**Background**

Small metalworking shops want to hand over machine loading, welding and grinding to a robot that they can order from a catalogue and bolt down themselves. We need a six-axis jointed robot arm for them. Our buyers compare middle-priced machines, so cost matters, but a day of lost production matters more to them.

**Goals**

- Carry 20 kg at a reach of 1735 mm, measured to the wrist centre. The load's centre of mass may lie 100 mm ahead of the tool face and 80 mm off its axis.
- Return to a taught point within ±0.1 mm.
- Turn the three main axes at 120°/s, wrist roll and bend at 250°/s, and the tool at 400°/s.
- Swing ±150° at the base, roll the wrist ±150° and bend it ±120°.
- Hold the load when power fails, and know its position when power returns.
- Let a fitter change any motor on site with hand tools.

**Constraints**

- 300 arms a year.
- At most 240 kg. A shop crane must be able to lift the arm in its parked pose, bare or with a 20 kg tool.
- IP54, among grinding dust and weld spatter.
- An emergency stop puts 600 N on the tool face.
- If control fails, the shoulder and elbow must meet mechanical stops. The base needs provision for a stop that the customer can add.
- The foot bolts to four M16 anchors on a 300 mm square. The tool face follows ISO 9409-1-40-4-M6.
- A separate cabinet on 380 V three-phase drives the arm. Its cables must unplug at the foot.
- We are a machine builder with a general machine shop. Tooling must pay for itself at this volume, and we cannot develop motors or precision gear units.

The designer's answer:

**1. What the load asks of each axis**

The reach is divided into 168 mm from axis 1 to axis 2, 778 mm to axis 3, then 777 mm along the forearm and 135 mm above axis 3: 168 + 778 + √(777² + 135²) = 1735 mm.

With the arm stretched level, the load's centre is at most 1.793 m from axis 2 and gives 20 × 9.81 × 1.793 = 352 N m. The links are estimated to add 620 N m there and 130 N m at axis 3.

| Axis | Steady need, N m | Rated, N m |
|---|---|---|
| 2 | 970 | 1180 |
| 3 | 330 | 412 |
| 4 | 47, wrist bent | 71 |
| 5 | 47 | 67 |
| 6 | 16 | 25 |

Axis 1 carries no gravity torque. With an estimated 170 kg m² at full reach, its 2450 N m peak gives 14 rad/s².

**2. Motors near their joints, no balancer**

A parallel link could keep drive 3 at the shoulder. That moves 12.1 kg and saves 12.1 × 9.81 × 0.778 = 92 N m, 8% of axis 2's rating. It adds a rod, a crank and bearings, and limits how far the forearm folds. Axis 2 has the torque without it, and needs no balancing spring either.

The wrist motors could also sit at the elbow, driving through nested shafts. Moving their 3.4 kg back by 0.5 m saves only 17 N m, so they stay in the forearm and drive by belts.

**3. A hollow waist for the cables**

Thirteen leads must turn with the arm. A motor on axis 1 would block their way and leave them sweeping round the outside. Motor 1 therefore stands 84 mm off centre. Its 18-tooth pinion drives a 66-tooth gear on a hollow 36.75:1 cycloidal reducer. The leads fill about 630 mm² of the 54 mm tube's 2290 mm².

The gear pair has 0.16 mm of backlash. At full reach that is 0.16 / 66 / 36.75 × 1735 = 0.11 mm, or ±0.06 mm. The 0.22 mm of run-out and centre error that the pair bears can double it. The reducer's own lost motion comes on top.

**4. Shoulder and elbow: one-sided arm, coaxial drives**

The lower arm lies on one side of the turret and elbow, and the motors lie on the other. A forked arm would need a second bearing at each joint and would enclose the motors.

- Axis 2 has a 3 kW motor and a 145.61:1 reducer. Its brake holds 16 × 145.61 = 2330 N m.
- Axis 3 has a 1.5 kW motor and a 126:1 reducer. Its brake holds 7.8 × 126 = 983 N m.

Eighteen M10 screws join the arm to reducer 2, twelve at 69 mm radius and six at 49 mm. At 38 kN each and a friction of 0.15 they pass (12 × 0.069 + 6 × 0.049) × 5700 = 6400 N m. The reducer's emergency limit is 6125 N m, only 4% less, so the friction must be proved on degreased faces. Pilots centre these joints, and one diamond pin in each sets the angle.

**5. Iron below the elbow, aluminium beyond it**

Each kilogram at the wrist centre costs 15 N m at axis 2. Elbow housing, forearm and their covers are therefore A356. Base, turret and lower arm are ductile iron, which is more than twice as stiff and sits where weight costs little.

The forearm's neck is 97 mm across with an 83 mm bore. At its root, 600 N on the tool face gives 394 N m / 41,600 mm³ = 9.5 MPa, so stiffness and casting set the wall, not strength.

**6. A wrist whose roll axis stays open**

Axis 4 uses a hollow strain wave unit of 50:1, driven by a 30:48 belt. Four leads pass through its 29 mm sleeve. Two 400 W motors lie crosswise in the forearm. One drives axis 5 through a 100:1 unit, as the 80:1 unit's peak of 137 N m falls short of the 141 N m in an emergency stop. The other drives axis 6 through a shaft on axis 5, a bevel pair and a 50:1 unit. Bending the wrist therefore turns the tool by a fiftieth as much, which the controller must take out.

An eccentric at each motor plate sets the belt. Axis 4 needs 90 N a strand: its motor's peak of 3.8 N m pulls 160 N at the motor pulley, which still leaves 10 N in the slack side.

**7. Leads that twist along a length**

Axis 1 twists 0.6 m of lead by 175°, or 292° a metre. Axis 4 twists 0.51 m by 178°, or 349° a metre. The cable is made for 360°, so the second span has little margin: the cable's maker must confirm it, or axis 4 keep to ±150°. Clips and a rubber grommet fix both ends of each span. A plug at the elbow parts the wrist harness from the main one.

**8. Stops that give themselves up**

A full-speed blow at the shoulder is estimated at 65 kN. A polyurethane ring on a 28 mm steel post takes it against a lug on the turret. So hard a blow may damage them, so post and ring are changed after one. Two smaller buffers serve axis 3. Axis 1 has M12 threads for an optional stop.

The root of each shoulder lug is 58 mm thick along the blow and 59 mm high where it joins the hub. The 90 kN that the post can bear act 45 mm off its middle and twist it by 90 × 45 = 4050 N m, which gives 98 MPa. With 39 MPa of shear that comes to √3 × 137 = 237 MPa; at the faces that bend most it is less. The turret is cast in ductile iron 500-7, which yields at 300 MPa in so thick a wall. A 38 mm root would see about 400 MPa and yield. The added iron lies behind the lugs, where the post never comes, and ends short of the arm's face.

**9. Keeping dirt out and grease in**

Belt cases run dry behind gaskets. Gear rooms have lip seals, O-rings, and ports for filling and draining. The 1 mm gaskets are squeezed to 0.8 mm.

**How the pieces are made**

- Links and cast covers: sand castings, because patterns suit 300 a year and dies do not. The links have about 1.2° of draft, the covers more, and machined faces have 3 mm of stock. The foundry stress-relieves the iron and treats the A356 to T6.
- Wrist body: milled from aluminium.
- Adapters, collar, motor seat and trunnion: turned 6061-T6.
- Roll hub, cross shaft, tool flange and stop posts: turned 42CrMo4.
- Pinion and centre gear: 16MnCr5, hobbed and case hardened.
- Motor plates, lids, connector plate and brackets: laser-cut S235, 5 mm thick; the brackets are then bent.
- Gaskets: die-cut NBR. Grommet: moulded NBR.
- Bought: servo motors with brakes and absolute encoders, reducers, belts, bearings, seals and connectors. A cell in the base keeps the turn counts.

**Order of assembly**

1. Fit reducer 1 and the cable tube to the turret, and set it on the base. Add the motor seat and motor 1.
2. Fit reducer 2, then the lower arm with its stops and lids, then the adapter and motor 2.
3. Build the elbow on the bench with reducers 3 and 4 and motor 4. Screw it to the arm and add motor 3.
4. Build the wrist into the forearm, hang and tension its belts, and screw the forearm to axis 4.
5. Pull in the harnesses, then fit clips, grommet and connectors.
6. Grease the gear rooms and zero the axes: 1 to 5 with pins, 6 by its notches. Then close the covers, as one of them hides the pin hole of axis 5.

For service, motors 1 to 3 unscrew from outside. Motor 4 comes out through the elbow hatch, and motors 5 and 6 from under the oval covers.

**Check against the brief**

- 20 kg at 1735 mm with the offset load: met on rated torque, by the estimated link weights.
- ±0.1 mm: to be tested. The waist gears alone can use ±0.06 mm, and ±0.11 mm at their loosest, so they must be paired for less backlash.
- Speeds: met, at 135, 300 and 500°/s against 120, 250 and 400. The fastest large motor turns at 22.5 × 145.61 = 3276 rpm, against 4500 allowed. Motor 5 turns at 50 × 100 = 5000 rpm, against 6000 allowed.
- Ranges: met, at ±175° base, ±178° roll and ±135° bend against 150, 150 and 120.
- Holding and position without power: met by brakes, absolute encoders and cell. The tightest brake, on axis 4, holds 1.3 × 80 = 104 N m against 47. The cell's life must still be worked out.
- Motor changes with hand tools: met, but the arm must be propped first, because each brake leaves with its motor.
- 300 a year: the processes suit it, but whether the tooling pays for itself must be worked out.
- Mass: met, 206 kg of 240.
- Crane lift: to be tested. M12 eye bolts go in the elbow's rear bosses when bare, and in the front ones with a tool.
- IP54: to be tested. Against weld spatter the open leads need a sleeve, which isn't in the model yet.
- 600 N emergency stop: to be tested. With the links also at 3 g, axis 2 sees about 2900 of its 3060 N m peak and axis 3 990 of 1029, so the links must be weighed before release. With the force at the load's centre, axis 5 sees up to 3 × 47 = 141 N m, against the peak of 157 N m at which its unit is commonly listed. Reducer 4's bearing then sees about 780 N m of tilt against 580 N m steady, so its momentary limit must be confirmed.
- Mechanical stops: shoulder and elbow to be tested, once the elbow's blow is worked out. At 90 kN the roots of the shoulder lugs see 237 of the 300 MPa at which they yield. That sum leaves out the peaks at their corners, so the lugs must be checked for cracks after a blow, as a cracked lug could let the arm through. The elbow's upper buffer acts only 10° past the range.
- Provision at the base: the threads are there, but whether M12 bears a full-speed blow must be worked out. Without the option, only the controller limits axis 1.
- Foot, tool face, supply and plugs at the foot: met, with 18 mm holes on a 300 mm square, four M6 on a 40 mm circle, 380 V motors and two sockets. The reducers' screw patterns must be checked against the supplier's drawings.
- Middle price: not costed.

design.py (build123d, millimetres) builds the pieces and their assembly, and ends with product, the parts list, where each made piece names the folder of its shop programs. Its other words: bodies: what moves as one, the first standing still; joins: how the copies of a body hold; joints: a tree, each at 0 in the pose drawn; couples: gears, screws, belts and cables; cables: drawn only; order: each copy with the way it comes from, and how far; show: about six seconds of the product at work; stands: false if it is held, hung or bolted down; mounted: what a wall, door or bench holds; yearly: how many are made in a year; spec: the ratings, loads, sizes and flows of such a product; drives: what moves each axis; tools: tool points with their payload; unit: two parts of one bought reducer or screw. Part 1 of 5:

FILE: design.py
"""Six-axis industrial robot arm, 20 kg payload, 1735 mm reach."""

import math
from functools import cache
from typing import NamedTuple

from build123d import *


# ---------------------------------------------------------------- axes
SHOULDER_X, SHOULDER_Z = 168, 502  # axis 2, from the foot of axis 1
ARM_L = 778  # axis 2 to axis 3
ELBOW_RISE = 135  # axis 3 to the forearm line
FOREARM_L = 777  # to the wrist centre
FLANGE_L = 112  # wrist centre to the tool face
WRIST_PITCH = 2.5

# ---------------------------------------------------------------- shop sizes
DRAFT = 1.2  # degrees, sand castings
STOCK = 3  # on cast faces that are machined
FIT, TIGHT = 0.04, 0.011  # off every pilot that slips into a bore; of every bearing ring that is pressed
WIDE_FIT = 0.12  # off a pilot that is milled round, or whose place is not critical
PIN_8, PIN_6, PIN_4 = (6, 20, 8), (4, 12, 6), (3, 8, 4)  # diamond pins: shank, twice its length, head
DOWEL_P6, DOWEL_HEAD, DOWEL_LAND, DOWEL_FLANK = {3: 0.012, 4: 0.016, 6: 0.016}, 1, 0.2, 30  # oversize of their shanks, how much longer the head is, each land as a share of the head, degrees of the flanks
LEAD = 0.8  # lead-in chamfer
PITCH = {3: 0.5, 4: 0.7, 5: 0.8, 6: 1, 8: 1.25, 10: 1.5, 12: 1.75}
CLEAR = {3: 3.4, 4: 4.5, 5: 5.5, 6: 6.6, 8: 9, 10: 11, 12: 13.5}
SINK = {3: 6.5, 4: 8, 5: 9.5, 6: 11, 8: 14, 10: 17, 12: 19}  # counterbores
HEAD = {3: 5.5, 4: 7, 5: 8.5, 6: 10, 8: 13, 10: 16, 12: 18}  # ISO 4762
DRILL_POINT = 140
CORD, GROOVE_DEEP, GROOVE_WIDE = 2.5, 2, 3.4  # O-rings on pilots and in faces
GASKET, GASKET_GAP = 1, 0.8  # flat gaskets, free and squeezed
PLATE = 5  # connector plate, motor plates, lids and brackets
PLUG_D, PLUG_PITCH, PLUG_L = 10, 1, 8  # each gear room is filled at a DIN 908 plug and vented or drained at a flush DIN 906 plug, both M10x1
COPPER_RING = 1  # DIN 7603
WASHER, EARTH_WASHER, TERMINAL_T = (5.3, 10, 1), (6.4, 11, 0.7), 0.8  # ISO 7089, DIN 6798 A, ring terminal
EARTH_BOSS = 18
CLIP_D, CLIP_REACH, CLIP_W, CLIP_T = 26, 21, 12, 0.8  # P-clip: bundle, bundle to screw, band
CLIP_GRIP, WRIST_CLIP_D, WRIST_CLIP_REACH = 2 * CLIP_T + WASHER[2], 17, 16  # the smaller clips take the wrist's four leads
BEND, FOOT_L, FOOT_SCREWS = PLATE, 22, -13  # brackets of the clips: inner radius, and the foot's end and screws from the bend
BLANK_M, BLANK_L, BLANK_D, BLANK_T = 12, 8, 17, 1.5  # plugs in the threads that are not in use: each tightens and seals with its flange, flush in a spot face
ZERO_PIN, SMALL_ZERO_PIN, ZERO_BOSS = 8, 4, 22  # axes 1 to 3, and 4 and 5, are at zero when a pin slides through a reamed hole in each of their two links
UP = (Align.CENTER, Align.CENTER, Align.MIN)


# ---------------------------------------------------------------- frames and patterns
def facing(way, x=0, y=0, z=0):
    """A frame at (x, y, z) whose z points that way."""
    normal, across = {"up": ((0, 0, 1), (1, 0, 0)), "down": ((0, 0, -1), (1, 0, 0)), "near": ((0, -1, 0), (1, 0, 0)),
                      "far": ((0, 1, 0), (1, 0, 0)), "front": ((1, 0, 0), (0, 1, 0)), "back": ((-1, 0, 0), (0, -1, 0))}[way]
    return Location(Plane((x, y, z), x_dir=across, z_dir=normal))


def polar(r, angle):
    return r * math.cos(math.radians(angle)), r * math.sin(math.radians(angle))


def ring(pcd, count, start=0):
    return [polar(pcd / 2, start + k * 360 / count) for k in range(count)]


def radial(r, angle):
    """A place on a circle, whose x points away from the middle."""
    return Rot(0, 0, angle) * Pos(r, 0)


def corners(x, y):
    return [(x, y), (-x, y), (-x, -y), (x, -y)]


class Bolts(NamedTuple):
    """Screws on a tapped face, whose z points out of the metal. grip: from that face to the heads. wall: tapped right through so much."""
    face: Location
    spots: list
    m: int
    length: float
    grip: float
    wall: float = 0

    @property
    def thread(self):
        return self.wall or math.ceil(2 * (self.length - self.grip + 1.5 * PITCH[self.m])) / 2

    @property
    def drilled(self):
        return self.wall or self.thread + math.ceil(4 * PITCH[self.m]) / 2

    def places(self, lift=0):
        return [self.face * Pos(x, y, lift) for x, y in self.spots]

    def seen(self, frame):
        """The same screws from another piece, which lies at frame."""
        return self._replace(face=frame.inverse() * self.face)


class Dowel(NamedTuple):
    """A pin that stands half in the face: a dowel, whose face's x lies along the radius of the pilot beside it, or the pin by which an axis is zeroed."""
    face: Location
    d: float
    length: float
    head: float = 0

    def seen(self, frame):
        """The hole for the head, in the piece that lies at frame."""
        return self._replace(face=frame.inverse() * self.face * Rot(180, 0, 0), d=self.head)


class Stop(NamedTuple):
    """A thick polyurethane ring on a steel core, whose spigot stands in the arm."""
    d: float
    h: float
    core: float
    spigot_d: float
    spigot: float
    boss: float
    m: int
    screw: float
    grip: float  # from the spigot's end

    def bolts(self, face, spots):
        return Bolts(face * Pos(0, 0, -self.spigot), spots, self.m, self.screw, self.grip)


class Bracket(NamedTuple):
    """A bent plate that carries a P-clip. Its foot lies on z = 0 toward -x, and its leg rises along z."""
    width: float
    pitch: float  # of the foot's two screws
    leg: list  # its corners beyond the bend: height, y
    clip: tuple  # the clip's screw: height, y

    def bolts(self, face=Location()):
        return Bolts(face, [(FOOT_SCREWS, side * self.pitch / 2) for side in (1, -1)], 5, 14, PLATE)

    def clip_bolt(self):
        return Bolts(facing("front", BEND + PLATE, self.clip[1], self.clip[0]) * Rot(0, 0, 180), [(0, 0)], 5, 8, CLIP_GRIP, PLATE)


def clip_z(d=CLIP_D):
    """The bundle's middle over the face that its clip is screwed to."""
    return d / 2 + 1.5 + CLIP_T


def clip_bolt(face):
    """A P-clip's screw; the bundle runs along the face's y, on its -x side."""
    return Bolts(face, [(0, 0)], 5, 10, CLIP_GRIP)


def earth_bolt(face, wall=0):
    """An earth screw; its lead comes in along the face's x."""
    return Bolts(face, [(0, 0)], 6, 10, EARTH_WASHER[2] + TERMINAL_T, wall)


# ---------------------------------------------------------------- features
def turned(*points):
    """A solid of revolution about z through (diameter, z) points."""
    with BuildPart() as solid:
        with BuildSketch(Plane.XZ):
            Polygon(*[(d / 2, z) for d, z in points], align=None)
        revolve(axis=Axis.Z)
    return solid.part


def rod(d, z0, z1):
    return turned((0, z0), (d, z0), (d, z1), (0, z1))


def seat(d, deep, lead=LEAD):
    """A bore down from z = 0, with its lead-in."""
    return turned((0, -deep), (d, -deep), (d, -lead), (d + 2 * lead, 0), (0, 0))


def point(d):
    return d / 2 / math.tan(math.radians(DRILL_POINT / 2))


def tap_drill(m, pitch=None):
    return round(m - (pitch or PITCH[m]) + 0.001, 1)


def put(tool, *places, mode=Mode.ADD):
    with Locations(*places):
        add(tool, mode=mode)


def cut(tool, *places):
    put(tool, *(places or [Location()]), mode=Mode.SUBTRACT)


def tapped_hole(b):
    core = tap_drill(b.m)
    return rod(b.m, -b.wall, 0) if b.wall else turned((0, -b.drilled - point(core)), (core, -b.drilled), (core, -b.thread), (b.m, -b.thread), (b.m, 0), (0, 0))


def tap(*groups):
    cut([hole.moved(place) for b in groups for hole in [tapped_hole(b)] for place in b.places()])


def clear(b, sink=0, start=-0.5):
    """Clearance holes under the heads, and counterbores sink high over them."""
    shank = [(0, start), (CLEAR[b.m], start), (CLEAR[b.m], b.grip)]
    head = [(SINK[b.m], b.grip), (SINK[b.m], b.grip + sink), (0, b.grip + sink)] if sink else [(0, b.grip)]
    cut(turned(*shank, *head), *b.places())


def ream(pin, spare=1):
    """spare: how much deeper it is drilled than reamed."""
    deep, core = pin.length / 2 + 2 - spare, pin.d - 0.2
    cut(turned((0, -deep - spare - point(core)), *[(core, -deep - spare)] * spare, (core, -deep), (pin.d, -deep), (pin.d, 0), (0, 0)), pin.face)


def port(face, deep):
    """A spot-faced grease port."""
    core = tap_drill(PLUG_D, PLUG_PITCH)
    cut(turned((0, -deep - point(core)), (core, -deep), (core, -PLUG_L - 2), (PLUG_D, -PLUG_L - 2), (PLUG_D, 0), (16, 0), (16, 6), (0, 6)), face)


def drain(face, deep):
    """The port for a flush taper plug."""
    core = tap_drill(PLUG_D, PLUG_PITCH)
    cut(turned((0, -deep - point(core)), (core, -deep), (core, -PLUG_L - 3), (PLUG_D, -PLUG_L - 3), (PLUG_D, 2), (0, 2)), face)


def face_groove(face, bore):
    """The groove for an O-ring of that bore, which lies against its outer wall."""
    inner, outer = bore + 2 * (CORD - GROOVE_WIDE), bore + 2 * CORD
    cut(turned((inner, -GROOVE_DEEP), (outer, -GROOVE_DEEP), (outer, 0), (inner, 0)), face)


def groove(d, z):
    """The profile points of an O-ring groove about z, rising."""
    low, high = z - GROOVE_WIDE / 2, z + GROOVE_WIDE / 2
    return [(d, low), (round(d) - 2 * GROOVE_DEEP, low), (round(d) - 2 * GROOVE_DEEP, high), (d, high)]


def outline(points, radii=0):
    """A polygon with rounded corners: one radius, or one for each corner."""
    with BuildSketch() as shape:
        Polygon(*(points if sum(a[0] * b[1] - a[1] * b[0] for a, b in zip(points, points[1:] + points[:1])) > 0 else points[::-1]), align=None)
        for spot, r in zip(points, radii if isinstance(radii, tuple) else [radii] * len(points)):
            if r:
                fillet(shape.vertices().sort_by_distance((*spot, 0))[0], r)
    return shape.sketch


def oblong(w, h, r, at=(0, 0), angle=0):
    with BuildSketch() as shape:
        with Locations(at):
            if r == min(w, h) / 2:
                Circle(r) if w == h else SlotOverall(max(w, h), 2 * r, rotation=angle + 90 * (h > w))
            else:
                RectangleRounded(w, h, r, rotation=angle)
    return shape.sketch


def disc(d, at=(0, 0)):
    return oblong(d, d, d / 2, at)


def drawn(shape, face, above, below=0, edge=0, draft=DRAFT):
    """A cast block: the outline lies on the parting at face and draws both ways from it. edge rounds its ends."""
    with BuildPart() as block:
        for height, way in ((above, 1), (below, -1)):
            if height:
                half = extrude(shape, amount=height, taper=draft, mode=Mode.PRIVATE)
                add(half if half.center().Z * way > 0 else half.mirror(Plane.XY))
        if edge:
            ends = block.faces().filter_by(Plane.XY).sort_by(Axis.Z)
            fillet([e for f, height in ((ends[-1], above), (ends[0], below)) if height > edge for e in f.edges()], edge)
    return block.part.moved(face)


def prism(shape, face, height):
    with BuildPart() as block:
        extrude(shape, amount=height, dir=(0, 0, 1))
    return block.part.moved(face)


def rebate(size, deep):
    """An oblong seat down from z = 0, with its lead-in."""
    w, h, r = size
    with BuildPart() as pocket:
        for z, wider in ((-deep, 0), (-LEAD, 0), (0, LEAD)):
            with BuildSketch(Plane.XY.offset(z)):
                RectangleRounded(w + 2 * wider, h + 2 * wider, r + wider)
        loft(ruled=True)
    return pocket.part


def blend(casting, tool, r, *places):
    """Adds tool to the casting that is being built, with a fillet round its root."""
    put(tool, *(places or [Location()]))
    fillet(casting.edges(Select.NEW), r)


# ---------------------------------------------------------------- bought drives
class Servo(NamedTuple):
    """An AC servo motor with brake and encoder. Its flange face is z = 0, the shaft points up, the plugs to +x."""
    size: float
    spigot: float
    spigot_l: float
    pcd: float
    m: int
    flange: float
    notch: float
    body: float
    cap: float
    cap_l: float
    shaft: float
    shaft_l: float
    key: float
    key_l: float
    power_z: float  # the power plug, behind the flange


BIG = Servo(130, 110, 5, 145, 8, 12, 21, 189, 100, 20, 22, 57, 6, 32, 96)  # axes 1 and 2
MID = Servo(100, 95, 3, 115, 8, 10, 17, 147, 80, 18, 19, 45, 6, 28, 70)  # axis 3
SMALL = Servo(60, 50, 3, 70, 5, 7, 10, 104, 54, 20, 14, 30, 5, 20, 22)  # axes 4 to 6


class Cycloid(NamedTuple):
    """A two-stage cycloidal reducer. Its case seats on z = 0, the output flange looks up."""
    od: float
    flange: float
    pilot: float
    pilot_l: float
    back: float
    out: float
    sleeve: float  # of the input gear, where the seal runs
    hole: float  # in the housing behind it
    crank: float  # the three bores of its cranks
    crank_pcd: float
    groups: tuple  # the output's tapped holes, in three groups between the cranks: circle, holes in a group, degrees between them
    dowel: tuple  # radius, and degrees from the middle of a group

    def spots(self, start):
        return [polar(pcd / 2, start + 120 * g + step * (k - (count - 1) / 2)) for g in range(3) for pcd, count, step in self.groups for k in range(count)]


RV2 = Cycloid(222, 28, 186, 14, 44, 160, 40, 124, 36, 96, ((138, 4, 17), (98, 2, 24)), (70, 40))  # 125N class
RV3 = Cycloid(159, 18, 130, 12, 38, 110, 35, 98, 30, 66, ((90, 3, 26),), (29, 0))  # 42N class
OUTLET_D, OUTLET_CORD = 20, 30  # the grease leaves both through the middle of the output, inside an O-ring
RV_NOSE, RV_PILOT = 10, 4  # the output stands proud of the case's flange, and enters the arm
RV1_OD, RV1_OUT, RV1_PILOT, RV1_BORE, RV1_INPUT = 250, 176, 199, 70, 91  # hollow, 100C class
RATIO_1, RATIO_2, RATIO_3, RATIO_4, RATIO_5, RATIO_6 = 36.75, 145.61, 126, 50, 100, 50

# ---------------------------------------------------------------- base
FOOT, FOOT_R, FOOT_H, FOOT_RELIEF, RELIEF_W = 366, 28, 20, 4, 186
ANCHOR, ANCHOR_D, ANCHOR_PAD, PAD_H = 150, 18, 134, 25  # four M16 on a 300 square
CONE_LOW, CONE_TOP, CONE_H, BASE_H, BASE_WALL = 329, 261, 176, 207, 10
BASE_MOUTH = CONE_LOW - 2 * BASE_WALL
GUSSET_T, GUSSET_H, GUSSET_R, GUSSET_BLEND, STRIP_H = 12, 112, 202, 4, 168
GUSSET_ANGLES = (30, 60, 120, 240, 300, 330)
BOX_X, BOX_W, BOX_LOW, BOX_TOP, BOX_DRAFT = -231, 204, 12, 200, 1
POST, POST_TOP = [(-213, 45), (-213, 63), (-188, 90), (-171, 90), (-171, 78), (-201, 45)], 241
DECK_Z, DECK_UNDER, DECK_HOLE = BASE_H - RV_PILOT, 183, 104
PANEL_X, PANEL_Z, PANEL_W, PANEL_H, PANEL_R = -205, 105, 178, 166, 12  # the rebate for the connector plate
PANEL_OPEN = (140, 128)
PANEL = facing("back", PANEL_X, 0, PANEL_Z)
PANEL_BOLTS = Bolts(PANEL, corners(79, 45) + corners(40, 73), 5, 12, PLATE + GASKET_GAP)
RV1_AT = Pos(0, 0, DECK_Z)
RV1_BOLTS = Bolts(facing("down"), ring(140, 12), 10, 35, DECK_Z - DECK_UNDER - 2)  # up through the deck
DECK_CLAMPS, CLAMP_HOLE = ring(116, 12, 15), 6.6  # holes by which the casting is held on the machine
RV1_DOWEL = Dowel(RV1_AT * radial(70, 15), *PIN_8)
FLOOR_D, FLOOR_T, FLOOR_AT = 335, 2, facing("down", z=8)  # the plate that shuts the base from below
FLOOR_BOLTS = Bolts(FLOOR_AT, ring(323, 8, 22.5), 4, 10, FLOOR_T + GASKET_GAP)
BASE_EARTH = earth_bolt(facing("down", *polar(92, 155), DECK_UNDER - 2) * Rot(0, 0, 180))  # on a boss under the deck
BASE_CLIPS = [clip_bolt(facing("down", 10, side * 100, DECK_UNDER - 12) * Rot(0, 0, -90 * side)) for side in (-1, 1)]  # on bosses under the deck
STOP1_SEAT, STOP1_PIVOT = 30, Bolts(facing("up", -166, 0, BOX_TOP - BLANK_T), [(0, 0)], 12, 16, 0, 17)  # takes the optional stop of axis 1, a block that swings between the posts
ZERO1 = (52, 134)
BASE_ZERO = Dowel(facing("up", *ZERO1, BASE_H), ZERO_PIN, 24)
BASE_PARTING = facing("up", z=FOOT_RELIEF)


def cone_r(z):
    return (CONE_LOW + (CONE_TOP - CONE_LOW) * (z - FOOT_H) / (CONE_H - FOOT_H)) / 2


@cache
def base_body():
    foot = oblong(FOOT, FOOT, FOOT_R)
    with BuildPart() as cone:
        with BuildSketch(Plane.XZ) as half:
            Polygon((0, 10), (cone_r(FOOT_H) + 12, 10), (cone_r(FOOT_H) + 12, FOOT_H), (cone_r(FOOT_H), FOOT_H), (CONE_TOP / 2, CONE_H),
                    (CONE_TOP / 2 - 0.7, BASE_H + STOCK), (0, BASE_H + STOCK), align=None)
            fillet(half.vertices().sort_by_distance((cone_r(FOOT_H), FOOT_H, 0))[0], 12)
            fillet(half.vertices().sort_by_distance((CONE_TOP / 2, CONE_H, 0))[0], 40)
        revolve(axis=Axis.Z)
    web = drawn(oblong(200, GUSSET_T, 1, (120, 0)), facing("up", z=10), CONE_H, draft=1)
    gusset, strip, rib = (web & prism(outline([(120, edge[0][1]), *edge, (120, edge[-1][1])]), facing("near", y=GUSSET_T), 2 * GUSSET_T) for edge in (
        [(GUSSET_R + 3, FOOT_H - 5), (cone_r(GUSSET_H + 20) - 7, GUSSET_H + 20)], *[[(cone_r(z) - 0.3, z), (cone_r(STRIP_H) + 0.8, STRIP_H)] for z in (FOOT_H, GUSSET_H + 8)]))
    gusset = gusset.fillet(2, gusset.edges().sort_by(SortBy.LENGTH)[-2:])
    with BuildPart() as base:
        add(drawn(foot, BASE_PARTING, FOOT_H - FOOT_RELIEF))
        fillet(base.edges().group_by(Axis.Z)[-1], 2)
        add(cone.part)
        blend(base, gusset, GUSSET_BLEND, *[Rot(0, 0, angle) for angle in GUSSET_ANGLES])
        for x, y in corners(1, 1):
            sole, pad = (FOOT + RELIEF_W) / 4, (FOOT / 2 + ANCHOR_PAD) / 2
            for middle, above, below, inner in ((sole, 0, FOOT_RELIEF + STOCK, 10), (pad, PAD_H + STOCK - FOOT_RELIEF, 0, 14)):
                near, far = 2 * middle - FOOT / 2, FOOT / 2
                add(drawn(outline([(x * near, y * near), (x * far, y * near), (x * far, y * far), (x * near, y * far)], (inner, 0, FOOT_R, 0)), BASE_PARTING, above, below))
        put(strip, *[Rot(0, 0, angle) for angle in (0, 90, 270)])  # low ribs between the gussets, and over them
        put(rib, *[Rot(0, 0, angle) for angle in GUSSET_ANGLES])
        blend(base, drawn(outline([(BOX_X, -BOX_W / 2), (-40, -BOX_W / 2), (-40, BOX_W / 2), (BOX_X, BOX_W / 2)], (8, 0, 0, 8)), facing("up", z=BOX_LOW), BOX_TOP - BOX_LOW, edge=6, draft=BOX_DRAFT), 6)
        for side in (1, -1):
            blend(base, drawn(outline([(x, side * y) for x, y in POST], 5), facing("up", z=BOX_TOP - 8), POST_TOP - BOX_TOP + 8, edge=3), 4)
        add(drawn(oblong(44, ZERO_BOSS + 4, ZERO_BOSS / 2 + 2, (math.hypot(*ZERO1) - 9, 0)), Rot(0, 0, math.degrees(math.atan2(ZERO1[1], ZERO1[0]))) * Pos(0, 0, 40), BASE_H + STOCK - 40, draft=1))
    return base.part


@cache
def base_room():
    """The core: cone, connector box and the rebate for its plate."""
    with BuildPart() as room:
        with BuildSketch(Plane.XZ) as half:
            Polygon((0, -10), (BASE_MOUTH / 2, -10), (BASE_MOUTH / 2, FOOT_H), (cone_r(DECK_UNDER) - BASE_WALL, DECK_UNDER), (DECK_HOLE / 2, DECK_UNDER),
                    (DECK_HOLE / 2, BASE_H + 10), (0, BASE_H + 10), align=None)
            fillet(half.vertices().sort_by_distance((cone_r(DECK_UNDER) - BASE_WALL, DECK_UNDER, 0))[0], 12)
        revolve(axis=Axis.Z)
        add(drawn(oblong(PANEL_W + 4, PANEL_H - 4, PANEL_R), facing("front", PANEL_X + 13, 0, PANEL_Z - 4), 130, edge=4, draft=0.3))
        cut(drawn(disc(EARTH_BOSS), BASE_EARTH.face * Pos(0, 0, -3), 3 + STOCK, draft=3))
        cut(drawn(disc(EARTH_BOSS + 2), Pos(0, 0, -14), 14 + STOCK, draft=3), *[b.face for b in BASE_CLIPS])
        add(prism(oblong(*PANEL_OPEN, 10), PANEL * Pos(0, 0, -20), 30))
        add(prism(oblong(PANEL_W - 2 * STOCK, PANEL_H - 2 * STOCK, PANEL_R), PANEL * Pos(0, 0, STOCK), 30))
    return room.part


def make_base():
    with BuildPart() as base:
        add(base_body())
        cut(base_room())
        cut(prism(oblong(400, 400, 1), facing("down"), 10))
        cut(rod(280, BASE_H, BASE_H + 10))
        cut(prism(oblong(54, 54, 10), facing("up", z=PAD_H), 5), *[Pos(*spot) for spot in corners(ANCHOR_PAD + 25, ANCHOR_PAD + 25)])
        cut(rod(ANCHOR_D, -1, PAD_H + 1), *[Pos(x, y) for x, y in corners(ANCHOR, ANCHOR)])
        cut(seat(RV1_OUT, RV_PILOT), Pos(0, 0, BASE_H))
        clear(RV1_BOLTS.seen(RV1_AT.inverse()), sink=5)
        ream(RV1_DOWEL)
        cut(rod(CLAMP_HOLE, DECK_UNDER, DECK_Z), *[Pos(*spot) for spot in DECK_CLAMPS])
        cut(prism(oblong(PANEL_W, PANEL_H, PANEL_R), PANEL, 30))
        cut(rod(FLOOR_D + 2, 0, 10), FLOOR_AT)
        cut(rod(EARTH_BOSS + 1, 0, 5), BASE_EARTH.face, *[b.face for b in BASE_CLIPS])
        cut(rod(STOP1_SEAT, 0, 5), STOP1_PIVOT.face, BASE_ZERO.face)
        ream(BASE_ZERO)
        tap(PANEL_BOLTS, FLOOR_BOLTS, BASE_EARTH, STOP1_PIVOT, *BASE_CLIPS)
    return base.part


# ---------------------------------------------------------------- turret
DRUM_D, DRUM_LOW, DRUM_TOP = 270, 267, 346
TAB_W, TAB_Y, TAB_TOP, TAB_BLOCK, TAB_BLOCK_TOP, TAB_RECESS = 178, 148, 280, 27, 292, 5
DECK_PADS, DECK_PAD = (-35, 35), (38, 64, 2)  # they run back to the parting, so that they draw
HUB2_D, HUB2_SEAT, HUB2_BACK, HUB2_WALL = 232, -56, 10, -9  # its faces across the arm
BRACE = [(-101, 335), (-101, 406), (72, 567), (150, 500), (110, 335)]
WINDOW = [(-53, 335), (-53, 404), (38, 459), (79, 335)]
BRACE_NEAR, BRACE_FAR, BRACE_BLEND = 18, 6, 6
PEDESTAL = [((81, 335), 37, (1, 0)), ((124, 326), 0, (0, 1)), ((162, 326), 0, (-0.8, 1)), ((172, 353), 0, (-0.9, 0.5)), ((238, 409), 0, (-0.6, 0.8)),
            ((168, 502), 0, (0, 0)), ((50, 460), 16, (1, 0))]  # corner, its lean toward the near face, the way it draws
PEDESTAL_NEAR, PEDESTAL_BLEND = -52, 12
REAR_LUG, FRONT_LUG, LUG_Y = ((31, 507), 68), ((203, 367), 27), 84  # stops of axis 2: middle and lean
LUG_WEB, LUG_BLEND, LUG_BEHIND = (58, 74, 4), 10, 10  # a web ties each lug to the hub, and slopes up from the reducer's seat to the lug's end; its middle lies so far behind the lug's, away from the post
GEAR_MODULE, PINION_TEETH, WHEEL_TEETH, BACKLASH = 2, 18, 66, 0.08  # backlash: off the teeth of each gear; the pair bears 0.22 of run-out, quench distortion and centre error
MOTOR1_ANGLE, MOTOR1_Z = 75, 394
MOTOR1_XY = polar(GEAR_MODULE * (PINION_TEETH + WHEEL_TEETH) / 2, MOTOR1_ANGLE)
SEAT1_Z, SEAT1_FOOT, SEAT1_PILOT = 344, 84, 56
SEAT1_AT = Pos(*MOTOR1_XY, SEAT1_Z)
SEAT1_BOLTS = Bolts(SEAT1_AT, ring(70, 8, 22.5), 5, 16, 6)
NEEDLES, NEEDLES_AT = (45, 52, 12), Pos(*MOTOR1_XY, 318)  # bearing HK4512, which carries the pinion close to its teeth
NEEDLE_SEAT = NEEDLES[1] - 0.03  # N6
TUNNEL_ANGLE, TUNNEL_LINE, PARTITION_Z = 19, 325, 302  # the cables' way out of axis 1, shut all round as far as the drum's wall
TUNNEL_AT, TUNNEL, TUNNEL_MOUTH, TUNNEL_FLARE = Rot(0, 0, TUNNEL_ANGLE), (47, 32, 6), (65, 39, 7), (50, 100)  # its two sections, and where it widens from one to the other
TUNNEL_Z = TUNNEL_LINE - TUNNEL[1] / 2
MOUTH_R, MOUTH_ASIDE = 126, 9  # the milled face for the grommet's keeper
MOUTH_AT, KEEPER, KEEPER_T, KEEPER_FACE = TUNNEL_AT * facing("front", MOUTH_R, MOUTH_ASIDE, TUNNEL_LINE), (80, 70, 8), 3, (84, 74, 9)
GROMMET, GROMMET_T, GROMMET_GAP = (72, 46, 10), 15, 13.5  # its milled seat; its thickness, free and squeezed
KEEPER_BOLTS = Bolts(MOUTH_AT, corners(26, 29), 5, 12, KEEPER_T)
BUTTRESS_X, BUTTRESS_Y, BUTTRESS_LOW, BUTTRESS_TOP = 90, 94, 283, (366, 416)  # it stands over the tunnel and props the pedestal from the far side; its height at toe and root
FOOTING_R, FOOTING_ANGLES = 74, (-48, 66)  # under pedestal and buttress the drum is solid from this radius outward
TUBE_D, TUBE_BORE, TUBE_COLLAR, TUBE_SEAL = 60, 54, 68, (60, 80, 8)  # the tube hangs in the turret and turns with it and the leads
DRUM_BOLTS = Bolts(facing("down", z=DRUM_LOW), ring(226, 12), 10, 45, 28)
DRUM_DOWEL = Dowel(DRUM_BOLTS.face * radial(113, 105), *PIN_8)
STOP1_PIN = Bolts(DRUM_BOLTS.face, [(145, 0)], 12, 10, 0)  # under the front lug, for the pin of the optional stop
DRUM_PORT, DRUM_PORT_L = facing("back", 1 - DRUM_D / 2, 0, 303), 20
HUB2_PORT, HUB2_PORT_L = facing("up", SHOULDER_X, -24, SHOULDER_Z + HUB2_D / 2 - 2), 28
DRUM_VENT = facing("up", -95, 45, DRUM_TOP + 2), 16
RV2_AT = facing("near", SHOULDER_X, HUB2_SEAT, SHOULDER_Z)
RV2_CASE_BOLTS, CAP_T = Bolts(RV2_AT, ring(204, 16, 11.25), 8, 30, 17), 2.5  # under flush caps
RV2_CASE_DOWEL = Dowel(RV2_AT * Pos(102, 0), *PIN_8)
ZERO2 = (-45, 116)  # from axis 2
TURRET_ZEROS = Dowel(facing("down", *ZERO1, DRUM_LOW), ZERO_PIN, 32), Dowel(RV2_AT * Pos(*ZERO2), ZERO_PIN, 2 * (BRACE_FAR - HUB2_SEAT))
ADAPTER2_AT = facing("far", SHOULDER_X, HUB2_BACK, SHOULDER_Z)
ADAPTER_T = 28
ADAPTER2_D, ADAPTER2_BOLTS = 160, Bolts(ADAPTER2_AT, ring(144, 8, 22.5), 6, 30, 21)
TURRET_CLIPS = [facing("far", x, HUB2_BACK, z) * Rot(0, 0, angle) for x, z, angle in ((194, 386, 65), (201, 606, 180))]  # under and over motor 2
TAB_CLAMPS = [(-ZERO1[0], ZERO1[1]), (146, 20)]  # holes by which the casting is held on the machine
SPLIT = facing("near")  # the parting of turret and elbow housing


def zero_ear(at):
    """The outline of the ear round a zeroing hole, which runs in toward its axis."""
    angle, width = math.degrees(math.atan2(at[1], at[0])), ZERO_BOSS + 2
    return oblong(width + 20, width, width / 2, polar(math.hypot(*at) - 10, angle), angle)


def buttress():
    slope, (toe, root) = math.tan(math.radians(DRAFT)), BUTTRESS_TOP
    front = lambda y: (MOUTH_R + STOCK - y * math.sin(math.radians(TUNNEL_ANGLE))) / math.cos(math.radians(TUNNEL_ANGLE))
    with BuildPart() as rib:
        add(prism(outline([(BUTTRESS_X - BUTTRESS_Y * slope, 0), (front(0), 0), (front(BUTTRESS_Y), BUTTRESS_Y), (BUTTRESS_X, BUTTRESS_Y)], (0, 0, 3, 3)), Location(), SHOULDER_Z))
        side = outline([(0, BUTTRESS_LOW - BUTTRESS_Y * slope), (BUTTRESS_Y + 1, BUTTRESS_LOW), (BUTTRESS_Y + 1, toe), (0, root)], (0, 0, 8, 0))
        add(prism(side, facing("front"), DRUM_D), mode=Mode.INTERSECT)
    return rib.part


def lug_web(middle, lean):
    """The outline of a web, blended into the hub."""
    axis, d = Vector(SHOULDER_X, SHOULDER_Z), HUB2_D - 1
    with BuildSketch() as web:
        add(disc(d, axis))
        add(oblong(*LUG_WEB, middle, lean))
        fillet([v for v in web.vertices() if abs((Vector(v) - axis).length - d / 2) < 0.01 and (Vector(v) - middle).length < LUG_WEB[1]], LUG_BLEND)
        add(oblong(LUG_WEB[0] + 4 * LUG_BLEND, LUG_WEB[1] + 10, 4, middle, lean), mode=Mode.INTERSECT)
    return web.sketch


@cache
def turret_body():
    roof = DRUM_D / 2 * math.tan(math.radians(DRAFT))
    with BuildPart() as drum:
        Cylinder(DRUM_D / 2, 120, align=UP)
        ends = [(-DRUM_D / 2 - 1, -STOCK), (0, -STOCK - roof), (DRUM_D / 2 + 1, -STOCK)]
        deck = [(y, DRUM_TOP - DRUM_LOW - z - STOCK) for y, z in ends[::-1]]
        put(prism(outline([(y, z + 20) for y, z in ends + deck]), facing("front", -150), 300), Location(), mode=Mode.INTERSECT)
        fillet([e for e in drum.edges() if e.center().Z > 90 and e.length > DRUM_D], 3)
    hub = drawn(disc(HUB2_D, (SHOULDER_X, SHOULDER_Z)), SPLIT, STOCK - HUB2_SEAT, BRACE_FAR, edge=2.5, draft=1)
    with BuildSketch() as brace:
        add(outline(BRACE, (0, 40, 0, 0, 0)))
        add(outline([(x, z - 1 * (z == 335)) for x, z in WINDOW], (0, 14, 24, 0)), mode=Mode.SUBTRACT)
        (back, low), (front, _), sole = BRACE[0], WINDOW[0], DRUM_TOP + roof - 0.5
        add(outline([(back - 12, low), (front + 12, low), (front + 12, sole), (back - 12, sole)]))
        fillet([brace.vertices().sort_by_distance((x, sole, 0))[0] for x in (back, front)], BRACE_BLEND)
    with BuildPart() as pedestal:
        for y, slant in ((BRACE_FAR - 0.5, 0), (0, 0), (1 - BRACE_NEAR, 0), (PEDESTAL_NEAR, 1)):
            shrink = abs(y) * math.tan(math.radians(DRAFT))
            with BuildSketch(Plane.XZ.offset(-y)):
                add(outline([(x + slant * lean + way[0] * shrink, z + way[1] * shrink) for (x, z), lean, way in PEDESTAL]))
        loft(ruled=True)
    with BuildPart() as turret:
        put(drum.part, Pos(0, 0, DRUM_LOW - 20))
        blend(turret, pedestal.part, PEDESTAL_BLEND)
        add(hub)
        add(buttress())
        add(drawn(oblong(44, 14, 5, (BUTTRESS_X - 10, DRUM_TOP)), SPLIT, 0, 68, edge=3))  # roof of the tunnel
        add(drawn(brace.sketch, SPLIT, BRACE_NEAR, BRACE_FAR - 1, edge=2.5))
        add(drawn(disc(ADAPTER2_D + 6, (SHOULDER_X, SHOULDER_Z)), SPLIT, 0, HUB2_BACK + STOCK))
        put(drawn(oblong(40, 22, 8), Pos(-11, 0, -HUB2_BACK), HUB2_BACK + STOCK), *TURRET_CLIPS)
        add(drawn(zero_ear(ZERO2), SPLIT * Pos(SHOULDER_X, SHOULDER_Z), STOCK - HUB2_SEAT, BRACE_FAR - 2, draft=1))
        add(drawn(oblong(18, 18, 2, (75, 563)), SPLIT, 12, 4, edge=1))  # nub at the head of the brace
        for x in DECK_PADS:
            add(drawn(oblong(DECK_PAD[0], 8, 1.8, (x, DRUM_TOP + roof + DECK_PAD[2] - 4)), SPLIT, DECK_PAD[1], edge=1, draft=1))
        slope = RV2_AT * turned((0, 0), (HUB2_D + 2, 0), (HUB2_D + 2 + 2 * LUG_Y, LUG_Y), (0, LUG_Y))
        for (middle, lean), root in ((REAR_LUG, -27), (FRONT_LUG, 27)):
            add(drawn(oblong(41, 25, 5, middle, lean), SPLIT, LUG_Y, 4, edge=2.5, draft=1))
            add(drawn(lug_web(Vector(middle) + Vector(polar(root, lean + 90)) - Vector(polar(LUG_BEHIND, lean)), lean), SPLIT, LUG_Y - 3, 3, draft=1) - slope)
        add(drawn(outline([(125, 275), (150, 275), (160, 330), (125, 330)]), SPLIT, 9, 9, edge=2))  # web over the front lug
        blend(turret, drawn(oblong(44, 21, 8, (134, 274.5)), SPLIT, 20, 30, edge=6), 2.5)  # front lug
        add(drawn(outline([(-TAB_W / 2 + 2, DRUM_LOW - STOCK - roof), (TAB_W / 2 - 2, DRUM_LOW - STOCK - roof), (TAB_W / 2 - 2, TAB_TOP + roof), (-TAB_W / 2 + 2, TAB_TOP + roof)]), SPLIT, TAB_Y - TAB_RECESS, TAB_Y - TAB_RECESS, edge=2.5))
        for side in (1, -1):  # blocks at the tabs' ends
            low, high = DRUM_LOW - STOCK - roof - 0.3, TAB_BLOCK_TOP + roof
            add(drawn(oblong(TAB_BLOCK + 2 * roof, high - low, 7, (side * (TAB_W - TAB_BLOCK) / 2, (low + high) / 2)), SPLIT, TAB_Y, TAB_Y, edge=2.5))
        on_drum = lambda p: abs(math.hypot(p.X, p.Y) - DRUM_D / 2) < 0.01 and abs(p.Y) > TAB_W / 2 and DRUM_LOW < p.Z < TAB_BLOCK_TOP + STOCK
        fillet([e for e in turret.edges() if on_drum(e @ 0.5)], 4)  # the roots of tabs and blocks
    return turret.part


@cache
def turret_rooms():
    """The cores: gear room of axis 1, cable tunnel, room of reducer 2."""
    with BuildPart() as gears:
        with BuildSketch(Plane.XZ) as half:
            bore = RV1_PILOT / 2 - STOCK
            Polygon((0, 250), (bore, 250), (bore, 295), (122, 295), (122, 334), (0, 334), align=None)
            fillet([v for v in half.vertices() if v.Y > 290 and v.X > 0], 6)
        revolve(axis=Axis.Z)
        cut(drawn(oblong(230, TUNNEL[0] + 22, TUNNEL[0] / 2 + 11, (83, 0)), TUNNEL_AT * facing("down", z=340), 341 - PARTITION_Z, edge=6))
        footing = outline([(0, 0), *[polar(DRUM_D, angle) for angle in FOOTING_ANGLES]]) - disc(2 * FOOTING_R)
        cut(prism(footing, Pos(0, 0, 289), 50))
        cut(drawn(disc(96), facing("down", z=340), 340 - PARTITION_Z + STOCK, edge=2))
        for d, low in ((SEAT1_FOOT + 4, 324), (NEEDLES[1] + 16, NEEDLES_AT.position.Z - 6)):
            cut(drawn(disc(d), facing("down", *MOTOR1_XY, 340), 340 - low, edge=3))
        put(rod(NEEDLES[0], 279, 360), Pos(*MOTOR1_XY))
    with BuildPart() as tunnel:
        for r, aside, size in ((0, 0, TUNNEL), (TUNNEL_FLARE[0], 0, TUNNEL), (TUNNEL_FLARE[1], MOUTH_ASIDE, TUNNEL_MOUTH), (DRUM_D / 2 + 10, MOUTH_ASIDE, TUNNEL_MOUTH)):
            with BuildSketch(Plane(TUNNEL_AT * facing("front", r, aside, TUNNEL_LINE))):
                RectangleRounded(*size)
        loft(ruled=True)
        add(rod(TUBE_COLLAR - 2 * STOCK, 290, TUNNEL_LINE))
        add(rod(TUBE_COLLAR + 4, TUNNEL_Z, TUNNEL_Z + TUNNEL[1]))
    with BuildPart() as hub:
        inside, wall = RV2.pilot - 2 * STOCK, HUB2_SEAT - HUB2_WALL
        put(turned((0, -80), (RV2.hole - 2 * STOCK, -80), (RV2.hole - 2 * STOCK, wall), (inside - 5, wall), (inside, wall + 2.5), (inside, 10), (0, 10)), RV2_AT)
    return gears.part, tunnel.part, hub.part


def make_turret():
    with BuildPart() as turret:
        add(turret_body())
        for room in turret_rooms():
            cut(room)
        cut(prism(oblong(340, 320, 1), facing("down", z=DRUM_LOW), 10))
        cut(seat(RV1_PILOT, 12), facing("down", z=DRUM_LOW))
        cut(rod(100, 290, PARTITION_Z))
        cut(seat(TUBE_COLLAR, TUNNEL_Z + 1 - PARTITION_Z), facing("down", z=PARTITION_Z))
        cut(rod(SEAT1_FOOT + 2, 0, 8), SEAT1_AT)
        cut(seat(SEAT1_PILOT, 10), SEAT1_AT)
        cut(seat(NEEDLE_SEAT, SEAT1_Z - 10 - NEEDLES_AT.position.Z), SEAT1_AT * Pos(0, 0, -10))
        cut(rod(NEEDLES[0] + 3, -7, 0), NEEDLES_AT)
        cut(prism(oblong(*KEEPER_FACE), MOUTH_AT, 12))
        cut(rebate(GROMMET, GROMMET_GAP), MOUTH_AT)
        cut(rod(HUB2_D + 2, 0, 5), RV2_AT)
        cut(rod(ZERO_BOSS + 6, 0, 5), TURRET_ZEROS[1].face)
        cut(seat(RV2.pilot, RV2.pilot_l + 1), RV2_AT)
        cut(rod(ADAPTER2_D + 10, 0, 5), ADAPTER2_AT)
        cut(prism(oblong(46, 28, 8), Pos(-11, 0), 5), *TURRET_CLIPS)
        cut(seat(RV2.hole, HUB2_BACK - HUB2_WALL + 0.5), ADAPTER2_AT)
        tap(DRUM_BOLTS, SEAT1_BOLTS, RV2_CASE_BOLTS, ADAPTER2_BOLTS, KEEPER_BOLTS, STOP1_PIN, *map(clip_bolt, TURRET_CLIPS))
        for pin in (DRUM_DOWEL, RV2_CASE_DOWEL, *TURRET_ZEROS):
            ream(pin)
        cut(rod(CLAMP_HOLE, DRUM_LOW, TAB_BLOCK_TOP), *[Pos(*spot) for spot in TAB_CLAMPS])
        port(DRUM_PORT, DRUM_PORT_L)
        port(HUB2_PORT, HUB2_PORT_L)
        drain(*DRUM_VENT)
    return turret.part


# ---------------------------------------------------------------- lower arm: origin on axis 2, in the robot's mid-plane
ARM_ROOT, ARM_WAIST, ARM_TOP, WAIST_Z = 196, 116, 158, 452
ARM_FLANK = [polar(ARM_ROOT / 2, 10), (ARM_WAIST / 2, WAIST_Z), tuple(Vector(0, ARM_L) + Vector(polar(ARM_TOP / 2, -7.5)))[:2]]  # one flat arc from hub to hub
ARM_FACE, ARM_BACK, ARM_PARTING, ARM_EAVES, ARM_FRONT = -90, -92, -98, -162, -178  # across the arm, from the hub faces outward
ARM_WALL, ARM_RIM = 8, 8.5
RIM_LOW, RIM_TOP, FLOOR_LOW, FLOOR_TOP = -140, -135, -122, -118  # rims and floors of the two hub pockets
POCKET_LOW, POCKET_TOP = [(76, 94), (47, 133)], [(59, 693), (33, 661)]  # their corners: half width, height
POCKETS = (ARM_ROOT, 0, 1, POCKET_LOW, FLOOR_LOW), (ARM_TOP, ARM_L, -1, POCKET_TOP, FLOOR_TOP)
POCKET_DRAFT, POCKET_EDGE, HUB_COVER_T = 1.5, 3, 2  # a cover fills each floor, over the reducer's screws
ARM_PADS, ARM_PAD = (162, 626), (58, 29)
LID_Z, LID, LID_OPEN, LID_WALL = (262, 468), (84, 132), (46, 92), 13  # core windows in the far face
ARM_AT = Pos(SHOULDER_X, 0, SHOULDER_Z)
ROOT_FACE, TOP_FACE = facing("far", y=ARM_FACE), facing("far", y=ARM_FACE, z=ARM_L)
OUTPUTS, GROUP2, GROUP3 = [facing("near", y=ARM_FACE - RV_PILOT, z=z) for z in (0, ARM_L)], 90, 270  # the reducers' output faces; on each, a group of screws lies toward the waist
RV2_BOLTS, RV3_BOLTS = Bolts(OUTPUTS[0], RV2.spots(GROUP2), 10, 35, 17), Bolts(OUTPUTS[1], RV3.spots(GROUP3), 10, 30, 13)  # from the hub pockets into the reducers
RV2_DOWEL, RV3_DOWEL = (Dowel(face * radial(rv.dowel[0], start + rv.dowel[1]) * Rot(180, 0, 0), *PIN_8) for face, rv, start in zip(OUTPUTS, (RV2, RV3), (GROUP2, GROUP3)))
REGISTERS = [face * Pos(0, 0, -RV_PILOT) for face in (ROOT_FACE, TOP_FACE)]
OUTLET_Y, OUTLET_DEEP = -105, 16  # from a pocket behind each reducer's outlet, a drilling runs between the screws to the rim
ARM_DRAINS = [(facing(side, 0, OUTLET_Y, z + way * d / 2), (d - OUTLET_D) / 2 + 2) for side, z, way, d in (("down", 0, -1, ARM_ROOT), ("up", ARM_L, 1, ARM_TOP))]
LIDS = [facing("far", y=ARM_FACE, z=z) for z in LID_Z]
LID_BOLTS = [Bolts(face, corners(31, 44), 5, 12, PLATE + GASKET_GAP) for face in LIDS]
ARM_EARTH = earth_bolt(facing("far", 24, ARM_FACE, 378) * Rot(0, 0, 90), LID_WALL)  # between the lids
STOP2, STOP2_ROOT, STOP2_GRIP = Stop(42, 32, 28, 44, 24, 56, 8, 60, 47), (2, 3), 0.4  # it bears 90 kN; the cone at the post's root: wide, high; the ring is stretched by so much
STOP3, STOP_RIM = Stop(36, 22, 22, 22, 7, 30, 10, 30, 18.5), (3, 2)  # the core's rim keeps the ring: wider than the core, thick
STOP2_BOLT = STOP2.bolts(ROOT_FACE, [polar(141, -92)])
STOP3_BOLTS = STOP3.bolts(TOP_FACE, [(-54, 86), (46, 98)])  # the rear one stands as far out as the arm is wide
STOPS = (STOP2, STOP2_BOLT), (STOP3, STOP3_BOLTS)
ZERO3 = (-24, -89)  # from axis 3
ARM_ZEROS = [Dowel(face * Pos(x, -z), ZERO_PIN, 20) for face, (x, z) in ((ROOT_FACE, ZERO2), (TOP_FACE, ZERO3))]


def arm_half(z):
    """Half the arm's width."""
    return ARM_WAIST / 2 + (ARM_ROOT - ARM_WAIST) / 2 * ((z - WAIST_Z) / (WAIST_Z - 9)) ** 2


def flank_at(z, side):
    """A frame on the arm's parting line, x outward."""
    arc = Edge.make_three_point_arc(*ARM_FLANK)
    lean = math.asin((z - arc.arc_center.Y) / arc.radius)
    return facing("far", side * (arc.arc_center.X - arc.radius * math.cos(lean)), ARM_PARTING, z) * Rot(0, 0, 90 + side * (math.degrees(lean) - 90))


ARM_LUGS = [flank_at(z, side) for z in (200, 690) for side in (1, -1)]
ARM_LUG, LUG_FLAT, LUG_SKIM = (28, 18, 8), 36, 0.15  # clamping lugs of the casting; each is milled off to a flat this wide and deep, which runs out into the flank's draft


def arm_loft(half_section, z0, z1):
    with BuildPart() as solid:
        for z in [z0 + (z1 - z0) * k / 4 for k in range(5)]:
            half = half_section(arm_half(z))
            with BuildSketch(Plane.XY.offset(z)):
                add(outline(half + [(-x, y) for x, y in half[::-1]]))
        loft()
    return solid.part


def pocket_outline(hub, z, way, edge):
    """A hub's recess: round about the axis, with a mitred end toward the waist."""
    r, ((w, z1), (tip, z2)) = hub / 2 - ARM_RIM + 0.5, edge
    lean = math.atan2(abs(z1 - z), w) - math.acos(r / math.hypot(w, z1 - z))
    start = (r * math.cos(lean), way * r * math.sin(lean))
    with BuildSketch() as shape:
        with BuildLine():
            ThreePointArc(start, (0, -way * r), (-start[0], start[1]))
            Polyline(start, (w, z1 - z), (tip, z2 - z), (-tip, z2 - z), (-w, z1 - z), (-start[0], start[1]))
        make_face()
        fillet([v for v in shape.vertices() if abs(v.Y) > 50], 8)
    return shape.sketch


def hub_pocket(hub, z, way, edge, floor):
    return drawn(pocket_outline(hub, z, way, edge), facing("near", y=ARM_FRONT - 1, z=z), 0, floor - ARM_FRONT + 1, edge=POCKET_EDGE, draft=POCKET_DRAFT)

def make_hub_cover(hub, z, way, edge, floor):
    """It is bedded in sealant, which keeps water from the screws, and is cut free to change the reducer."""
    with BuildPart() as cover:
        with BuildSketch():
            add(pocket_outline(hub, z, way, edge))
            offset(amount=-POCKET_EDGE - (floor - ARM_FRONT + 1) * math.tan(math.radians(POCKET_DRAFT)))
        extrude(amount=HUB_COVER_T, dir=(0, 0, 1))
    return cover.part


@cache
def arm_body():
    low, _, high = ARM_FLANK
    with BuildSketch() as plan:
        with BuildLine():
            ThreePointArc(low, (0, -ARM_ROOT / 2), (-low[0], low[1]))
            ThreePointArc(high, (0, ARM_L + ARM_TOP / 2), (-high[0], high[1]))
            for side in (1, -1):
                ThreePointArc(*[(side * x, z) for x, z in ARM_FLANK])
        make_face()
    shape, parting = plan.sketch, facing("near", y=ARM_PARTING)
    with BuildPart() as arm:
        add(drawn(shape, parting, ARM_PARTING - ARM_FRONT + 2, draft=1))
        facets = lambda w: [(w + 10, ARM_FRONT - 10), (w + 10, ARM_EAVES + 8), (w - 13, -171.5), (w - 17, -172), (w - 31, ARM_FRONT)]
        cut(arm_loft(facets, 60, 720))
        for rim, z0, z1, end in ((RIM_LOW, 14, POCKET_LOW[1][1] + 8, -120), (RIM_TOP, ARM_L - 6, POCKET_TOP[1][1] - 8, ARM_L + 100)):
            ramp = outline([(rim, end), (rim, z0), (ARM_FRONT + (ARM_FRONT - rim) * 0.2, z1 + (z1 - z0) * 0.2), (-200, end)])
            cut(prism(ramp, facing("front", -120), 240))
        add(drawn(shape, parting, 0, ARM_BACK - ARM_PARTING, draft=25))
        for pocket in POCKETS:
            cut(hub_pocket(*pocket))
        fillet([e for f in arm.faces().filter_by(Plane.XZ) if round(f.center().Y) in (RIM_LOW, RIM_TOP) for e in f.edges() if e.length > ARM_TOP], 3.5)  # both rims are beads
        for z in ARM_PADS:
            blend(arm, drawn(oblong(*ARM_PAD, 12, (0, z)), facing("near", y=ARM_FRONT + 6), 10, edge=1.5, draft=3), 2)
        raised = ARM_FACE + STOCK - ARM_PARTING
        boss = lambda d, place: disc(d, (place.position.X, place.position.Z))
        for spot in [disc(ARM_ROOT - 12), disc(ARM_TOP - 12, (0, ARM_L)), *[oblong(*LID, 20, (0, z)) for z in LID_Z], boss(STOP2.boss, STOP2_BOLT.places()[0]),
                     *[boss(EARTH_BOSS, feature.face) for feature in (ARM_EARTH, *ARM_ZEROS)]]:
            blend(arm, drawn(spot, parting, 0, raised, draft=3), 2)
        add([drawn(boss(STOP3.boss, place), parting, 0, raised, draft=3) for place in STOP3_BOLTS.places()])
        put(drawn(oblong(ARM_LUG[0] + 8, ARM_LUG[1], 4), Pos(ARM_LUG[0] / 2 - 4, 0), 0, ARM_LUG[2], draft=2), *ARM_LUGS)
    return arm.part


@cache
def arm_room():
    """The core between the hubs, with its two windows."""
    inside = lambda w: [(w - 22, ARM_BACK - 10), (w - ARM_WALL - 3, ARM_BACK - 11), (w - ARM_WALL, ARM_BACK - 16), (w - ARM_WALL - 1, ARM_EAVES + 4), (w - 20, -165), (w - 33, ARM_FRONT + ARM_WALL)]
    with BuildPart() as room:
        add(arm_loft(inside, 172, 648))
        for face in LIDS:
            add(prism(oblong(*LID_OPEN, LID_OPEN[0] / 2), face * Pos(0, 0, -20), 30))
    return room.part


def make_lower_arm():
    with BuildPart() as arm:
        add(arm_body())
        cut(arm_room())
        cut(prism(oblong(300, 1200, 1, (0, -400)), ROOT_FACE, 10))
        cut(prism(oblong(40, LUG_FLAT, 4, (20 - LUG_SKIM, 0)), Pos(0, 0, -10), 12), *ARM_LUGS)
        cut(seat(RV2.out, RV_PILOT), ROOT_FACE)
        cut(seat(RV3.out, RV_PILOT), TOP_FACE)
        for register, bolts, outlet in zip(REGISTERS, (RV2_BOLTS, RV3_BOLTS), ARM_DRAINS):
            face_groove(register, OUTLET_CORD)
            cut(rod(OUTLET_D, -OUTLET_DEEP, 0), register)
            drain(*outlet)
            clear(bolts, sink=12)
        for stop, bolts in STOPS:
            cut(seat(stop.spigot_d, stop.spigot), *bolts.places(stop.spigot))
        tap(STOP2_BOLT, STOP3_BOLTS, ARM_EARTH, *[b._replace(wall=LID_WALL) for b in LID_BOLTS])
        for pin in (RV2_DOWEL, RV3_DOWEL, *ARM_ZEROS):
            ream(pin, 0)
    return arm.part


# ---------------------------------------------------------------- belts and pulleys, HTD 5M
BELT_PITCH, BELT_W, BELT_BACK, BELT_LAND = 5, 9, 1.17, 0.57
PULLEY_FACE, PULLEY_FLANGE, PULLEY_HUB, PULLEY_GAP = 11, 1.5, 7, 9  # gap: from the motor's flange
BELT_LINE = PULLEY_GAP + PULLEY_FLANGE + PULLEY_FACE / 2  # from the motor's flange to the middle of the belt
WRIST_TEETH, ROLL_TEETH, ROLL_WHEEL_TEETH = 24, 30, 48
BELT4_C, BELT5_C, BELT6_C = 76.15, 190, 275  # belts of 350, 500 and 670
MOTOR_PLATE, PLATE_SPOTS, PLATE_SLIDE = (62, 96), corners(20, 41), 5
# An eccentric in a notch of each motor plate sets the belt, by the note of its span: axis 4 to 90 N a strand (330 Hz), axis 5 to 70 N (114 Hz), axis 6 to 50 N (67 Hz).
CAM_D, CAM_THROW, CAM_FLATS, CAM_H, CAM_AT = 12, 2, 13, 10, (0, PLATE_SPOTS[0][1])


def cam_bolt(plate):
    """The eccentric's pivot, among the screws of its plate."""
    return plate._replace(spots=[CAM_AT], length=20, grip=CAM_H)


# ---------------------------------------------------------------- elbow housing: origin on axis 3
ELBOW_AT = Pos(SHOULDER_X, 0, SHOULDER_Z + ARM_L)
CASE_BACK, CASE_FRONT, CASE_LOW, CASE_TOP, CASE_W, CASE_R, CASE_WALL = -70, 125, 51, 265, 130, 28, 7
NOSE_D, NOSE_START, NOSE_END = 162, 105, 152
HUB3_D, HUB3_SEAT, HUB3_BACK, HUB3_WALL, HUB3_CUP = 168, -66, 3, -16, 144
TOP_BOSSES, TOP_BOSS_D, TOP_BOSS_Z = [(x, y) for x in (-15, 74) for y in (-36, 36)], 31, 275
LUG3_R, LUG3_ANGLES, LUG3_Y = (99, 128), (22, 68), 87  # the curved stop of axis 3
SIDE_BOSS, ZERO_MARK = (128, 93), facing("near", y=1 - LUG3_Y) * Rot(0, 0, sum(LUG3_ANGLES) / 2) * Pos(sum(LUG3_R) / 2, 0)
ROLL_MARK = facing("near", NOSE_END - 3, 1 - NOSE_D / 2, ELBOW_RISE)  # both marks are guides for the eye; the zeroing pins set the axes
RV3_AT = facing("near", y=HUB3_SEAT)
RV3_CASE_BOLTS = Bolts(RV3_AT, ring(145, 12, 15), 6, 25, 11)
RV3_CASE_DOWEL = Dowel(RV3_AT * radial(72.5, 90), *PIN_6)
ELBOW_ZERO = Dowel(RV3_AT * Pos(*ZERO3), ZERO_PIN, -2 * HUB3_SEAT)
ADAPTER3_AT = facing("far", y=HUB3_BACK)
ADAPTER3_D, ADAPTER3_BOLTS = 135, Bolts(ADAPTER3_AT, ring(118, 8, 22.5), 6, 30, 20)
SW4_OD, SW4_FLANGE, SW4_BODY, SW4_DEPTH, SW4_OUT, SW4_OUT_Z, SW4_INPUT, SW4_BORE = 147, 11, 115, 32.5, 97, 25, 54, 36  # hollow strain wave unit 32
SW4_AT = facing("front", NOSE_END - SW4_FLANGE, 0, ELBOW_RISE)
COLLAR_D, COLLAR_L = 145, 38
SW4_BOLTS = Bolts(SW4_AT, ring(132, 12, 15), 5, 50, 39)  # through collar and flange
SW4_DOWEL = Dowel(SW4_AT * Pos(66, 0), *PIN_6)
NOSE_CLAMPS = [SW4_BOLTS.spots[k] for k in (2, 3)]  # drilled right through, to hold the casting on the machine
MOTOR4_AT = facing("front", 74, 0, ELBOW_RISE + BELT4_C) * Rot(0, 0, -90)
LEDGE4 = facing("back", 74 + PLATE, 0, ELBOW_RISE + BELT4_C) * Rot(0, 0, 90)
PLATE4_BOLTS = Bolts(LEDGE4, PLATE_SPOTS, 5, 16, PLATE + WASHER[2])
HATCH = facing("back", CASE_BACK, 0, 166)
HATCH_SIZE, HATCH_OPEN, HATCH_DEEP = (128, 184, 23), (98, 156, 10), 25
HATCH_FACED, HATCH_BAND = 118, 5  # the face, up and down from its middle; the gasket is narrow along the sides, so that the screws at the ends squeeze it all round
HATCH_BOLTS = Bolts(HATCH, [(u, v) for u in (-30, 0, 30) for v in (-85, 85)], 4, 12, 4 + GASKET_GAP)
# The robot is craned, as it stands, by two DIN 580 M12 eye bolts in these: the rear pair is over its centre of gravity when the flange is bare, the front pair with a 20 kg tool.
TOP_BOSS_FACE, BLANK_SEAT = facing("up", z=TOP_BOSS_Z), BLANK_D + 1  # an eye bolt's collar bears on the face round the plug's seat
TOP_BOLTS, TOP_BOSS_INSIDE = Bolts(TOP_BOSS_FACE * Pos(0, 0, -BLANK_T), TOP_BOSSES, BLANK_M, 20, BLANK_T, 24 - BLANK_T), 26  # they also take a wire feeder or valve block
BULKHEAD, BULKHEAD_BOSS, BULKHEAD_HOLE = facing("far", 7, CASE_W / 2 + 3, ELBOW_RISE), 80, 47  # the harness of the wrist begins at a socket here, and its plugs pass this hole
BULKHEAD_BOLTS = Bolts(BULKHEAD, corners(22, 22), 4, 10, 3 + GASKET_GAP, CASE_WALL + 3)
HUB3_PORT, HUB3_PORT_L = facing("back", -HUB3_D / 2 + 2, -34, 0), 30
# One bracket holds the main harness in line with the elbow's plug, before any lead leaves it; the other holds the wrist's leads behind reducer 4.
HARNESS_BRACKET, HARNESS_FOOT = Bracket(50, 32, [(40, -25), (179, 38), (179, 78), (150, 78), (60, 25)], (167, 50)), (34, 54, 6)  # and the pad that it stands on
HARNESS_BRACKET_AT = BULKHEAD * Pos(-clip_z() - BEND - PLATE, -HARNESS_BRACKET.clip[1] - CLIP_REACH)
HARNESS_PAD = HARNESS_BRACKET_AT * Pos(-FOOT_L / 2, 0)
ROLL_BRACKET, ROLL_POST, ROLL_POST_FACE = Bracket(34, 18, [(32, -17), (32, 17)], (20, -9)), (60, 32, 4), (36, 42, 8)  # the post that it stands on, and its milled face
ROLL_BRACKET_AT = facing("back", -30, -29, ELBOW_RISE - clip_z(WRIST_CLIP_D) - BEND - PLATE) * Rot(0, 0, 90)
ROLL_POST_AT = ROLL_BRACKET_AT * Pos(-6, 3)
BRACKET_BOLTS = HARNESS_BRACKET.bolts(HARNESS_BRACKET_AT)._replace(wall=BULKHEAD_BOLTS.wall), ROLL_BRACKET.bolts(ROLL_BRACKET_AT)
